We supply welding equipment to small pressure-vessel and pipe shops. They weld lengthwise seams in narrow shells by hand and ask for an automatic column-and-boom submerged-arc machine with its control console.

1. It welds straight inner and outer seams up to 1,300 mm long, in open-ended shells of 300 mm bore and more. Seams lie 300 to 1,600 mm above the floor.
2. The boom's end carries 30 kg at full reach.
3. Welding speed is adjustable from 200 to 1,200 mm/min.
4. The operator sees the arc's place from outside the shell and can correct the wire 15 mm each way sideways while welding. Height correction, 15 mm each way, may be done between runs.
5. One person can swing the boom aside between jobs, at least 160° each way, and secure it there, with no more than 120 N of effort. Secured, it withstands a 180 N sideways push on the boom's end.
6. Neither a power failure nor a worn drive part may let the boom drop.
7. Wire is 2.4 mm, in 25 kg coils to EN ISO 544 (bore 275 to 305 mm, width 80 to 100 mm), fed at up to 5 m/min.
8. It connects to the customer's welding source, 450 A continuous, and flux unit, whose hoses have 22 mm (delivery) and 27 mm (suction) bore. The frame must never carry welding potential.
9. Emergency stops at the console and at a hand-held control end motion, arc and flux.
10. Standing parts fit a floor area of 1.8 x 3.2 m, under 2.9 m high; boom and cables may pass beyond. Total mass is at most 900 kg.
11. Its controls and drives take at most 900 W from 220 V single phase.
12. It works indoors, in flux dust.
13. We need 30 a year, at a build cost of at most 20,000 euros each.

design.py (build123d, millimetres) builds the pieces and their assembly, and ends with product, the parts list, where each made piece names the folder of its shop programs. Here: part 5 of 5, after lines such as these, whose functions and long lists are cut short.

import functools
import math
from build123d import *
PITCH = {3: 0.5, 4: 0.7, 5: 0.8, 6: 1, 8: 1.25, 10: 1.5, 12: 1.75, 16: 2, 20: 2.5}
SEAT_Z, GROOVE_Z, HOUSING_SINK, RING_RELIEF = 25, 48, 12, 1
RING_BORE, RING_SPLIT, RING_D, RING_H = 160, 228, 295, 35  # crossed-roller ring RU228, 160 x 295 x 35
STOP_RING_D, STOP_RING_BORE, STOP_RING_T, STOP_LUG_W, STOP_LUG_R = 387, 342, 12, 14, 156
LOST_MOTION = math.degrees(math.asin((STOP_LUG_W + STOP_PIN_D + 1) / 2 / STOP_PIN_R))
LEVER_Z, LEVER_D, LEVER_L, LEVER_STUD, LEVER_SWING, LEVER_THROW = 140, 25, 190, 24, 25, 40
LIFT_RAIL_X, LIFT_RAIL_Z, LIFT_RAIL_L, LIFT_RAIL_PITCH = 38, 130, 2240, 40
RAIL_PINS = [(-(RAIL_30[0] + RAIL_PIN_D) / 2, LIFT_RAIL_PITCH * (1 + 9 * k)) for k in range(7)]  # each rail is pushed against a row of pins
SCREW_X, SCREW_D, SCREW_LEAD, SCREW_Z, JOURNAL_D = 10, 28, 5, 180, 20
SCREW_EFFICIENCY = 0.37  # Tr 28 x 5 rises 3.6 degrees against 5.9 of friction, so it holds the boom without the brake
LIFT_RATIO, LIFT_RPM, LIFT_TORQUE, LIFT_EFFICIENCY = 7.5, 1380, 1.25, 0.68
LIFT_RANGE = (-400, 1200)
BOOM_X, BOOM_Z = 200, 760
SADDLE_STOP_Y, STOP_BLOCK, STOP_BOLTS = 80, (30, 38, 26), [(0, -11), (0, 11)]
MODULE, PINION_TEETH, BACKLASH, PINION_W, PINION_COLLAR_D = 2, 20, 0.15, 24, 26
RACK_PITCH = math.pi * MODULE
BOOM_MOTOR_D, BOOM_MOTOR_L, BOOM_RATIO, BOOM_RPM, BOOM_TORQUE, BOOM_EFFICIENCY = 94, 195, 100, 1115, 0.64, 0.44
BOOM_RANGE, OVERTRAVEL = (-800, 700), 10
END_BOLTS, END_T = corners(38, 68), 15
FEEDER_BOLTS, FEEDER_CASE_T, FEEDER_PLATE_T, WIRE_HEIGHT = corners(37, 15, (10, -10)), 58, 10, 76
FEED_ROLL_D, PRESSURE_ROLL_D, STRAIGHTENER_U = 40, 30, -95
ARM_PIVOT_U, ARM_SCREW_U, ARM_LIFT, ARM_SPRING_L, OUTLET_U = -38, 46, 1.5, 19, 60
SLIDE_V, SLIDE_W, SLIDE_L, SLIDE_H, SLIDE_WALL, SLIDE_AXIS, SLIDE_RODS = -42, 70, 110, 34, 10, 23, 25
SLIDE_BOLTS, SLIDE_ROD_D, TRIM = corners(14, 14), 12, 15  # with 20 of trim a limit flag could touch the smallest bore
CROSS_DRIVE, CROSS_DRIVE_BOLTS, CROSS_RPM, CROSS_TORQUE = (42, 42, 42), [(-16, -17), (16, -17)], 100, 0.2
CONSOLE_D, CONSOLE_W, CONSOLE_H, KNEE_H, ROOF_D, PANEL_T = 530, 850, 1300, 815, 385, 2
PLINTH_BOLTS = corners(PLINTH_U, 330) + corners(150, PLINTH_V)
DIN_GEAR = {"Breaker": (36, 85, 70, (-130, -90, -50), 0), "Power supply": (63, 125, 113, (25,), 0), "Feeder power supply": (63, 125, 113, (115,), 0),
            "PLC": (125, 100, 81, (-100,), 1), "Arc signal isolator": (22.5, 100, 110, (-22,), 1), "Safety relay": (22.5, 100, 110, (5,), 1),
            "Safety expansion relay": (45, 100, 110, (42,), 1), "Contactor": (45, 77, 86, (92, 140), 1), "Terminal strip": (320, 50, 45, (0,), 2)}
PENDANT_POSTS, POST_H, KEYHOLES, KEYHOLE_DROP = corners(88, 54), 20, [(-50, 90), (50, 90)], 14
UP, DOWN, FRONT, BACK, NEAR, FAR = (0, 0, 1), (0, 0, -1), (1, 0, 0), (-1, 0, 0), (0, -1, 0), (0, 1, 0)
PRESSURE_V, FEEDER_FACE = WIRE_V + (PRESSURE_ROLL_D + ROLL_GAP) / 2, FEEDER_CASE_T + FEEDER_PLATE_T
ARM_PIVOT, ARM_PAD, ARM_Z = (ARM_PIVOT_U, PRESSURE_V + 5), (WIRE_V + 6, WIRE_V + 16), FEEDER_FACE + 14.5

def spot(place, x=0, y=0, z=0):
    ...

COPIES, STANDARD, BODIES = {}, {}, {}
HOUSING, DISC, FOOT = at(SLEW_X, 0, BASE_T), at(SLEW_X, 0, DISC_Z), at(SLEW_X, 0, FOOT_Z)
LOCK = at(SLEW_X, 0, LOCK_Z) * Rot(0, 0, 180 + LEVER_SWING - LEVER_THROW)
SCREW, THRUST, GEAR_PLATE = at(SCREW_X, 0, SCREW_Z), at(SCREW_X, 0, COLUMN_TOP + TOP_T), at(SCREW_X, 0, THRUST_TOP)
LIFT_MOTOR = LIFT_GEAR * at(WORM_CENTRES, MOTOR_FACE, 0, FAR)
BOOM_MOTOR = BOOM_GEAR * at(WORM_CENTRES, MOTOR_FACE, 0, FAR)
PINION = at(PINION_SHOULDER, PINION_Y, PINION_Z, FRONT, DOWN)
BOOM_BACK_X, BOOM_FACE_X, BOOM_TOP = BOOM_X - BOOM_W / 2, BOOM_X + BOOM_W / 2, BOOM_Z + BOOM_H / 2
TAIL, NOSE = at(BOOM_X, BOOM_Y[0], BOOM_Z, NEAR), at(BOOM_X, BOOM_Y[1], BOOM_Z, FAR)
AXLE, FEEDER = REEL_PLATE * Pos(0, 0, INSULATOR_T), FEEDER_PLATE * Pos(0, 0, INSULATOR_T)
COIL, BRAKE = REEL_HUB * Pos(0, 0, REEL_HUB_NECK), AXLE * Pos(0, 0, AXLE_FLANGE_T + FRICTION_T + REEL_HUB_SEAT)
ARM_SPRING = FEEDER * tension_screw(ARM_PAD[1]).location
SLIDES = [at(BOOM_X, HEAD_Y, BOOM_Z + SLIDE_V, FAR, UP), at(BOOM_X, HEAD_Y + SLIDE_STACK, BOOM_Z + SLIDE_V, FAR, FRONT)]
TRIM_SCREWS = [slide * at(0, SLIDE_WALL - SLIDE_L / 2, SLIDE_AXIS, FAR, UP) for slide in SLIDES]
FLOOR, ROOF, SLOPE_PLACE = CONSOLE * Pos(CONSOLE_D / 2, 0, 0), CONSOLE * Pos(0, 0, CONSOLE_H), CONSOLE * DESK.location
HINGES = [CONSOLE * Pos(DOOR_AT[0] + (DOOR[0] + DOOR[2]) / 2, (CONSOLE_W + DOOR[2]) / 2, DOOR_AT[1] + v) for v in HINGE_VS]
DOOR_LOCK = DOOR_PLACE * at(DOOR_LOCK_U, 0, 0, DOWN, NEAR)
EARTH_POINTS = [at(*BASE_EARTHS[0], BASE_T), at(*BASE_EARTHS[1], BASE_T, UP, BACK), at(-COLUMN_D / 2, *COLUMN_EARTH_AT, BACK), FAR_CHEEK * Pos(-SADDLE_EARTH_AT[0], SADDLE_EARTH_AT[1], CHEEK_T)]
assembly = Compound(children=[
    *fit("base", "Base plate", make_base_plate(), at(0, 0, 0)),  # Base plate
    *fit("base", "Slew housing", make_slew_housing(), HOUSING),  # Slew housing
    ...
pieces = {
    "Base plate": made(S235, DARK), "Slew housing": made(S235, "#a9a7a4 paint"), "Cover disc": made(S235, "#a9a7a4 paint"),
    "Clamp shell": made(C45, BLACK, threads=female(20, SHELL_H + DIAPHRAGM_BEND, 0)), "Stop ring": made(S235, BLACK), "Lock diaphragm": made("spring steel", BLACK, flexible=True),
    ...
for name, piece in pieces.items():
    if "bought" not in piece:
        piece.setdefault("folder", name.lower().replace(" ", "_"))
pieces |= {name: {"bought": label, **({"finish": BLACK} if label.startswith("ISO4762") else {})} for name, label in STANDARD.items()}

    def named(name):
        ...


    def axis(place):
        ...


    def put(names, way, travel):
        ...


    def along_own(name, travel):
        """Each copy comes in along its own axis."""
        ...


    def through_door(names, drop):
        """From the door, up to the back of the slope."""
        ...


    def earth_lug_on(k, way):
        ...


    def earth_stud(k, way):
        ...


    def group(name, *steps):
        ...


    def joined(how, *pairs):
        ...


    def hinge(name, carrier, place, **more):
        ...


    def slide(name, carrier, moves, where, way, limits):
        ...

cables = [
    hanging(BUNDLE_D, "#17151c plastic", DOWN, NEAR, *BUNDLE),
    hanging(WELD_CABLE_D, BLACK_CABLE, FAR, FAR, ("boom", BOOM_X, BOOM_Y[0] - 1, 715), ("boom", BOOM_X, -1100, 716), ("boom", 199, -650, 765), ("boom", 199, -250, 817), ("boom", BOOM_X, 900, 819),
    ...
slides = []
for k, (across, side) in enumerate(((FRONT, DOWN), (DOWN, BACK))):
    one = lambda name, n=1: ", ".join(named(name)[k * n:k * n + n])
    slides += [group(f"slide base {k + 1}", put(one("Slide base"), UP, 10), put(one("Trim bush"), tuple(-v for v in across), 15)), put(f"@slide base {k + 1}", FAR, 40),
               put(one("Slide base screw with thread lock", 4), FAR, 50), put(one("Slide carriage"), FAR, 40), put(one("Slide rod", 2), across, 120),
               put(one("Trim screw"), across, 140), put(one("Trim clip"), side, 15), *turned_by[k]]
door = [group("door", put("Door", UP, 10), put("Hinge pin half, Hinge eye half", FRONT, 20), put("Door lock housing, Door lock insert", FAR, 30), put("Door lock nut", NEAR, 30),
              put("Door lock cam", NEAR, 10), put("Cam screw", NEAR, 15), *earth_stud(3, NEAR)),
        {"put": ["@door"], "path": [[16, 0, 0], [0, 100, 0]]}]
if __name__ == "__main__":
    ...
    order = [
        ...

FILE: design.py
        group("column", put("Column shell", UP, 10), put("Column rib", FRONT, 180), put("Column front", FRONT, 30), put("Foot plate", DOWN, 30), put("Top plate", UP, 30),
              put("Gusset", FRONT, 170), *along_own("Rail pad", 30), put("Lift stop-1", FAR, 110), put("Lift stop-2", NEAR, 110), *along_own("Lift stop screw", 15),
              *along_own("Lift buffer", 20), *along_own("Rail pin", 20), *along_own("Lift rail", 40), *along_own("Lift rail screw", 50), put("Lift block", UP, 1850),
              put("Steady shim", FRONT, 200), put("Steady block", FRONT, 200), put("Steady screw", BACK, 30),
              group("screw", put("Lead screw, Lead nut", UP, 10), put("Nut housing", DOWN, 640), put("Safety nut", DOWN, 600), *along_own("Nut screw", 30), *along_own("Shoulder screw", 30),
                    put("Steady bearing inner, Steady bearing outer", DOWN, 30), put("End washer-1", DOWN, 10), put("End screw with thread lock-1", DOWN, 30)),
              put("@screw", UP, 2260), put("Thrust housing", UP, 170), put("Thrust housing screw", UP, 40),
              put("Thrust bearing outer-1, Thrust bearing inner-1", UP, 130), put("Thrust bearing outer-2, Thrust bearing inner-2", UP, 120), put("Bearing lock nut", UP, 100), put("Bearing shim", UP, 100),
              put("Gearbox plate", UP, 100), put("Gearbox plate screw", UP, 30), put("Lift key", FRONT, 20),
              put("Lift gearbox case, Lift worm wheel, Lift motor stator, Lift motor rotor, Lift brake, Lift encoder, Lift motor cowl", UP, 100), put("Lift gearbox screw", UP, 100)),
        put("@column", UP, 100), *[put(copy, UP, 50) for copy in named("Foot screw")], *along_own("Lock lever", 120), *along_own("Ball knob", 30), put("Slew zone switch", UP, 50), put("Switch nut", UP, 35),
        put("Lift limit switch", NEAR, 50), put("Lift switch screw", NEAR, 60), put("Column junction box, Cable clip", BACK, 30), put("Clip screw", BACK, 20),
        put("Near cheek", NEAR, 30), put("Cheek pin", FRONT, 30), put("Far cheek", FAR, 30), *along_own("Lift block screw", 40),
        put("Bridge pin", FRONT, 60), put("Bridge shim", FRONT, 60), put("Nut bridge", FRONT, 80),
        # On the bench the boom blocks are tightened with the boom in them, which is then drawn out again
        group("saddle plate", put("Saddle plate", UP, 10), put("Block pin", FRONT, 30), put("Boom block", FRONT, 30), put("Boom block screw", BACK, 30), put("Stop block-1", FRONT, 30), put("Stop screw-1, Stop screw-2", FRONT, 50)),
        put("@saddle plate", FRONT, 50), put("Cheek screw", FRONT, 50), put("Bridge screw", FRONT, 100),
        put("Saddle junction box", NEAR, 30), put("Saddle cable grip", FAR, 30), *along_own("Saddle box screw", 50),
        group("boom", put("Boom", UP, 10), put("Boom rail", BACK, 30), put("Boom rail screw", BACK, 40), put("Rack carrier, Limit flag", UP, 30), put("Carrier screw, Flag screw", UP, 50),
              put("Rack", UP, 30), put("Rack screw", BACK, 40), put("Grommet", FRONT, 20), put("Stop block-2", BACK, 30), put("Stop screw-3, Stop screw-4", BACK, 50), put("Boom buffer-1", FAR, 20),
              put("Slot nut", NEAR, 920)),
        put("@boom", NEAR, 1400), put("Stop block-3", BACK, 30), put("Stop screw-5, Stop screw-6", BACK, 50), put("Boom buffer-2", NEAR, 20),
        group("boom drive", put("Motor plate", UP, 10), put("Boom gearbox case, Boom worm wheel, Boom motor stator, Boom motor rotor, Boom encoder, Boom motor cap", BACK, 30),
              put("Boom gearbox screw", BACK, 100), group("pinion", put("Pinion shaft", UP, 10), put("Pinion key", DOWN, 20)), put("@pinion", FRONT, 100),
              put("End washer-2", BACK, 10), put("End screw with thread lock-2", BACK, 30), put("Boom limit switch", FRONT, 30), put("Boom switch screw", FRONT, 40)),
        put("@boom drive", UP, 200), put("Motor plate washer", FRONT, 10), put("Motor plate screw", FRONT, 40),
        group("tail", put("Tail plate", UP, 10), put("Bundle connector", NEAR, 30), put("Flux pipe, Suction pipe", NEAR, 60), put("Hose clip-1, Hose clip-2", FAR, 30)), put("@tail", NEAR, 40),
        group("nose", put("Nose plate", UP, 10), put("Head spacer", FAR, 20), put("Spacer screw with thread lock", NEAR, 30)), put("@nose", FAR, 30), *along_own("End plate screw", 40),
        group("reel holder", put("Reel insulator", UP, 10), put("Reel axle", FRONT, 20), put("Axle washer", BACK, 20), put("Axle screw", BACK, 30)), put("@reel holder", FRONT, 30), put("Feeder insulator", FRONT, 30),
        put("Insulator washer", FRONT, 20), put("Insulator screw", FRONT, 40), put("Friction washer", FRONT, 150),
        group("reel", put("Reel hub", UP, 10), put("Reel bush-1", BACK, 30), put("Reel bush-2", FRONT, 60), put("Reel flange-1", BACK, 20), put("Reel hub screw with thread lock", BACK, 20),
              put("Reel rod", FRONT, 20), put(", ".join(named("Reel washer")[:4]), BACK, 10), put("Reel rod screw with thread lock", BACK, 30), put("Reel stud with thread lock", FRONT, 30)),
        put("@reel", FRONT, 150), put("Wire coil", FRONT, 150), put("Reel flange-2", FRONT, 60), put(", ".join(named("Reel washer")[4:]), FRONT, 40),
        put("Brake washer", FRONT, 60), put("Brake spring", FRONT, 60), put("Brake knob", FRONT, 40),
        put("Wing nut", FRONT, 30), put("Feeder motor, Feeder head, Feed roll, Pressure roll, Pressure arm, Pressure spring", FRONT, 40), put("Liner fitting-1", FAR, 20), put("Feeder screw", FRONT, 100), put("Wire straightener", FRONT, 30), put("Straightener screw", FRONT, 40),
        *slides, group("torch", put("Torch neck", UP, 10), put("Torch terminal", NEAR, 100), put("Liner fitting-2", NEAR, 20), *along_own("Contact tip", 20), put("Torch clamp", DOWN, 40),
                       put("Terminal spring washer", NEAR, 20), put("Terminal screw", NEAR, 50), put("Seam camera", FAR, 20), put("Camera screw", NEAR, 40)),
        put("@torch", FAR, 40), put("Torch clamp washer", FAR, 20), put("Torch clamp screw", FAR, 50), put("Flux tube, Suction tube", UP, 90), *along_own("Flux nozzle", 25),
        put("Torch clamp cap", UP, 30), put("Clamp cap screw", UP, 40), put("Hose clip-3, Hose clip-4", NEAR, 30), put("Cable lug", UP, 20), put("Lug spring washer", UP, 20), put("Lug screw", UP, 30),
        put("Welding cable box", UP, 30), put("Cable box screw", UP, 20), put("Arc sense fuse, Work sense socket", BACK, 40), *[step for k, place in enumerate(EARTH_POINTS, 1) for step in earth_lug_on(k, axis(place))], *along_own("Earth screw", 20),
        put("Plinth bar, Plinth tie", UP, 30),
        group("console", put("Console floor", UP, 10), put("Console front", FRONT, 600), put("Eye pad", DOWN, 30), put("Eye gusset", DOWN, 30), put("Socket side", NEAR, 30), put("Cross bar", FAR, 900), put("Isolator side", FAR, 30),
              put("Console back", BACK, 30), put("Cable hook", NEAR, 50), put("Lifting eye", UP, 40), *earth_lug_on(len(COPIES["Earth lug"]), FRONT), *earth_stud(2, BACK),
              put("Screen case, Screen glass", axis(SLOPE_PLACE), 70), through_door(named("Screen screw"), 410), put("Power lamp, Reset button, Emergency stop button", axis(SLOPE_PLACE), 60),
              put("Main isolator", FAR, 70), put("Mains inlet, Socket, Signal socket, Accessory socket", NEAR, 40), through_door(named("Panel nut")[:3], 350), *along_own("Panel nut", 60)[1:], put("Pendant stud", NEAR, 20), put("Stud nut", FAR, 20), put("Side screw", NEAR, 20), put("Side nut", FAR, 20),
              put("Hood pillar", UP, 20), put("Hood pillar screw", DOWN, 15), {"put": ["Cabinet fan-1"], "path": [[0, 0, -620], [0, 560, 0]]}, put("Fan screw", UP, 20), put("Fan hood", UP, 30), put("Hood screw", UP, 15)),
        put("@console", UP, 60),
        *[{"put": [copy], "path": [[0, 0, 220], [-x / 2, 0, 0], [0, CONSOLE_W / 2 - y + 40, 0]]} for copy, (x, y) in zip(named("Plinth screw"), PLINTH_BOLTS)],
        group("gear", put("Mounting plate", UP, 10), *earth_stud(1, FAR), put("DIN rail, Line filter, Lift inverter, Servo drive", FAR, 20), put("Gear screw with thread lock", FAR, 15),
              *[put(name, FRONT, 350) for name in reversed(DIN_GEAR)], put("Board pillar", FAR, 15), put("Feeder board", FAR, 20), put("Board screw", FAR, 15)),
        put("@gear", FAR, 320), put("Mounting plate screw", FAR, 20), *door, put("Mains coupler, Plug, Signal plug", NEAR, 30),
        group("pendant", put("Pendant case", UP, 10), *earth_stud(4, NEAR), put("Pendant pillar, Pendant terminal strip, Pendant bus module", NEAR, 50), put("Pendant back screw", FAR, 15),
              put("Pendant gland", DOWN, 20), put("Gland nut", UP, 15),
              group("pendant face", put("Pendant face", UP, 10), put("Panel meter, Setting dial, Jog button, Pendant stop button", NEAR, 40), put("Small panel nut, Stop button nut", FAR, 35)),
              put("@pendant face", NEAR, 40), put("Guard post", NEAR, 25), put("Pendant guard", NEAR, 20), put("Guard screw", NEAR, 45)),
        {"put": ["@pendant"], "path": [[0, 0, KEYHOLE_DROP], [0, -40, 0]]}, put("Mains plug", UP, 40),
    ]

    TRIM_TURN, ARM_SWING = 360 * TRIM / PITCH[8], math.degrees(ARM_LIFT / (ARM_SCREW_U + 3.8 - ARM_PIVOT_U))
    LIFT_FORCE = round(1000 * LIFT_TORQUE * LIFT_RATIO * LIFT_EFFICIENCY * SCREW_EFFICIENCY * 2 * math.pi / SCREW_LEAD, -2)
    BOOM_FORCE = round(1000 * BOOM_TORQUE * BOOM_RATIO * BOOM_EFFICIENCY / (MODULE * PINION_TEETH / 2), -2)
    product = {
        "name": "Column-and-boom welding manipulator for small-bore submerged-arc seams",
        "yearly": 30,
        "pieces": pieces,
        "bodies": BODIES,
        "joins": [
            # Column and console: MAG fillet welds
            *joined("weld", *[("Column shell", name) for name in ("Foot plate", "Column front", "Column rib", "Top plate", "Rail pad", "Lift stop")],
                    ("Lift stop-1", "Foot plate"), ("Column front", "Foot plate"), ("Column front", "Top plate"), ("Gusset", "Foot plate"), ("Gusset", "Column front"),
                    *[("Console front", name) for name in ("Console floor", "Socket side", "Isolator side", "Console back", "Eye pad", "Cross bar")], ("Console back", "Cross bar"),
                    *[(side, name) for side in ("Socket side", "Isolator side") for name in ("Console floor", "Console back")],
                    *[pair for k, side in enumerate(("Socket side", "Isolator side"), 1) for pair in ((f"Eye pad-{k}", side), (f"Eye gusset-{k}", side), (f"Eye gusset-{k}", f"Eye pad-{k}"))],
                    ("Cable hook", "Socket side"), ("Hinge pin half", "Isolator side"), ("Hinge eye half", "Door")),
            *joined("press", ("Stop ring pin", "Slew housing"), ("Slew stop pin", "Cover disc"), ("Reel bush", "Reel hub"),
                    ("Cheek pin", "Near cheek"), ("Block pin", "Saddle plate"), ("Bridge pin", "Nut housing"),
                    *[(f"Slide rod-{k + 1}", f"Slide base-{k // 2 + 1}") for k in range(4)], *zip(named("Trim bush"), named("Slide base")),
                    *[(pin, f"Rail pad-{k // len(RAIL_PINS) + 1}") for k, pin in enumerate(named("Rail pin"))]),
            *joined("solder", ("Torch terminal", "Torch neck")),  # silver-brazed with a torch
            *joined("clamp", ("Lock hub", "Lock bolt"), ("Flux nozzle", "Flux tube"), *[(tube, "Torch clamp cap") for tube in ("Flux tube", "Suction tube")],
                    *zip(named("Hose clip"), ("Flux pipe", "Suction pipe", "Flux tube", "Suction tube")),
                    *[(name, f"DIN rail-{size[4] + 1}") for name, size in DIN_GEAR.items()]),
            *joined("snap", ("Grommet", "Boom"), ("Panel meter", "Pendant face")),
            *joined("glue", ("Screen glass", "Screen case")),
            *joined("rests", ("Pendant case", "Pendant stud")),
        ],

        "joints": [
            # The column is turned by hand, with the lock open and the boom above the console.
            {"name": "slew", "type": "hinge", "on": "base", "moves": "column", "at": spot(HOUSING, z=SEAT_Z + RING_H / 2), "axis": UP, "range": [-180, 180],
             "after": {"lift": LIFT_RANGE[1], "slew lock": LEVER_THROW}, "holds_by": ["Clamp shell-1", "Slew housing-1"]},
            hinge("stop ring", "base", HOUSING * Pos(0, 0, GROOVE_Z + STOP_RING_T / 2), range=[-LOST_MOTION, LOST_MOTION]),
            # The bolt stays on its washer, and the diaphragm pushes the clamp shell 0.3 mm down its cone
            {"name": "slew lock", "type": "screw", "on": "column", "moves": "slew lock", "at": spot(LOCK), "axis": UP, "pitch": PITCH[20], "range": [0, LEVER_THROW]},
            slide("lift", "column", "saddle", (LIFT_RAIL_X, 0, BOOM_Z), UP, LIFT_RANGE),
            hinge("lift screw", "column", GEAR_PLATE), hinge("lift rotor", "column", LIFT_MOTOR),
            # Limit switches end this range; the buffers stand a little beyond it.
            slide("extension", "saddle", "boom", (BOOM_BACK_X, SADDLE_STOP_Y, BOOM_Z), FAR, BOOM_RANGE),
            hinge("pinion", "saddle", PINION), hinge("boom rotor", "saddle", BOOM_MOTOR),
            hinge("reel", "boom", COIL, holds_by=["Friction washer-1", "Reel hub-1"]),
            hinge("feed roll", "boom", FEEDER * Pos(0, 0, WIRE_HEIGHT)), hinge("pressure arm", "boom", FEEDER * Pos(*ARM_PIVOT, ARM_Z), range=[0, ARM_SWING]),
            hinge("pressure roll", "pressure arm", FEEDER * Pos(0, PRESSURE_V, WIRE_HEIGHT)),
            hinge("cross screw", "boom", TRIM_SCREWS[0], range=[-TRIM_TURN, TRIM_TURN]),
            slide("cross trim", "boom", "cross carriage", spot(SLIDES[0], z=SLIDE_AXIS), FRONT, [-TRIM, TRIM]),
            hinge("height screw", "cross carriage", TRIM_SCREWS[1], range=[-TRIM_TURN, TRIM_TURN]),
            slide("height trim", "cross carriage", "torch", spot(SLIDES[1], z=SLIDE_AXIS), UP, [-TRIM, TRIM]),
            hinge("door", "base", HINGES[0], range=[-180, 0], after={"door lock": 90}, lifts_off=True),
            # Stops inside the lock limit it to a quarter turn
            hinge("door lock", "door", DOOR_LOCK, holds_by=["Door lock cam-1", "Isolator side-1"]),
        ],
        "stops": [
            *[{"joint": "stop ring", "at": end, "between": ["Stop ring-1", "Stop ring pin-1"]} for end in (-LOST_MOTION, LOST_MOTION)],
            {"joint": "lift", "at": LIFT_RANGE[0], "between": ["Far cheek-1", "Lift buffer-1"]}, {"joint": "lift", "at": LIFT_RANGE[1], "between": ["Near cheek-1", "Lift buffer-2"]},
            *[{"joint": joint, "at": end, "between": [f"Slide carriage-{k + 1}", f"Slide base-{k + 1}"]} for k, joint in enumerate(("cross trim", "height trim")) for end in (-TRIM, TRIM)],
            *[{"joint": "pressure arm", "at": end, "between": ["Pressure arm-1", "Feeder head-1"]} for end in (0, ARM_SWING)],
            *[{"joint": "door", "at": end, "between": ["Door-1", "Isolator side-1"]} for end in (-180, 0)],
        ],
        "couples": [
            {"follows": "lift screw", "drive": "lift", "ratio": -360 / SCREW_LEAD, "between": ["Lead screw-1", "Lead nut-1"], "unit": True},
            {"follows": "lift rotor", "drive": "lift screw", "ratio": LIFT_RATIO, "between": ["Lift motor rotor-1", "Lift worm wheel-1"], "unit": True},
            {"follows": "pinion", "drive": "extension", "ratio": 360 / (RACK_PITCH * PINION_TEETH), "between": ["Pinion shaft-1", "Rack-1"]},
            {"follows": "boom rotor", "drive": "pinion", "ratio": BOOM_RATIO, "between": ["Boom motor rotor-1", "Boom worm wheel-1"], "unit": True},
            {"follows": "pressure roll", "drive": "feed roll", "ratio": -FEED_ROLL_D / PRESSURE_ROLL_D, "between": ["Pressure roll-1", "Feed roll-1"], "unit": True},
            {"follows": "cross trim", "drive": "cross screw", "ratio": -PITCH[8] / 360, "between": ["Slide carriage-1", "Trim screw-1"]},
            {"follows": "height trim", "drive": "height screw", "ratio": PITCH[8] / 360, "between": ["Slide carriage-2", "Trim screw-2"]},
        ],
        "followers": [{"joint": "stop ring", "between": ["Stop ring-1", "Slew stop pin-1"], "pushed": True}],
        "springs": [{"copy": "Pressure spring-1", "from": ["pressure arm", spot(ARM_SPRING)], "to": ["boom", spot(ARM_SPRING, z=ARM_SPRING_L)]}],
        "drives": [
            {"joint": "lift", "by": ["Lift motor stator-1", "Lift motor rotor-1"], "rated": LIFT_FORCE, "peak": 1.5 * LIFT_FORCE, "speed": round(LIFT_RPM / LIFT_RATIO * SCREW_LEAD / 60, 1), "brake": True},
            {"joint": "extension", "by": ["Boom motor stator-1", "Boom motor rotor-1"], "rated": BOOM_FORCE, "peak": 1.4 * BOOM_FORCE, "speed": round(BOOM_RPM / BOOM_RATIO * RACK_PITCH * PINION_TEETH / 60, 1), "brake": False},
            {"joint": "feed roll", "by": ["Feeder motor-1", "Feed roll-1"], "rated": 9, "peak": 14, "speed": 300, "brake": False},
            {"joint": "cross screw", "by": ["Cross drive case-1", "Cross drive hub-1"], "rated": CROSS_TORQUE, "peak": 2 * CROSS_TORQUE, "speed": 6 * CROSS_RPM, "brake": False},
        ],
        "tools": [{"on": "Nose plate-1", "at": spot(NOSE, z=END_T), "payload_kg": 30}],
        "cables": cables,
        "order": order,
        "show": [
            {"move": {"lift": 900, "slew lock": LEVER_THROW}, "seconds": 1.3},
            {"move": {"slew": 45}, "seconds": 0.8}, {"move": {"slew": 0}, "seconds": 0.8},
            {"move": {"lift": 200, "extension": BOOM_RANGE[1], "slew lock": 0}, "seconds": 1.3},
            {"move": {"height screw": -1440, "cross screw": 2880}, "seconds": 0.4},
            {"move": {"extension": -400, "cross screw": 0, "feed roll": -2900, "reel": -320}, "seconds": 2, "steady": True},
        ],
        "spec": {"grams": 830000, "volts": 220, "watts": 900},
    }
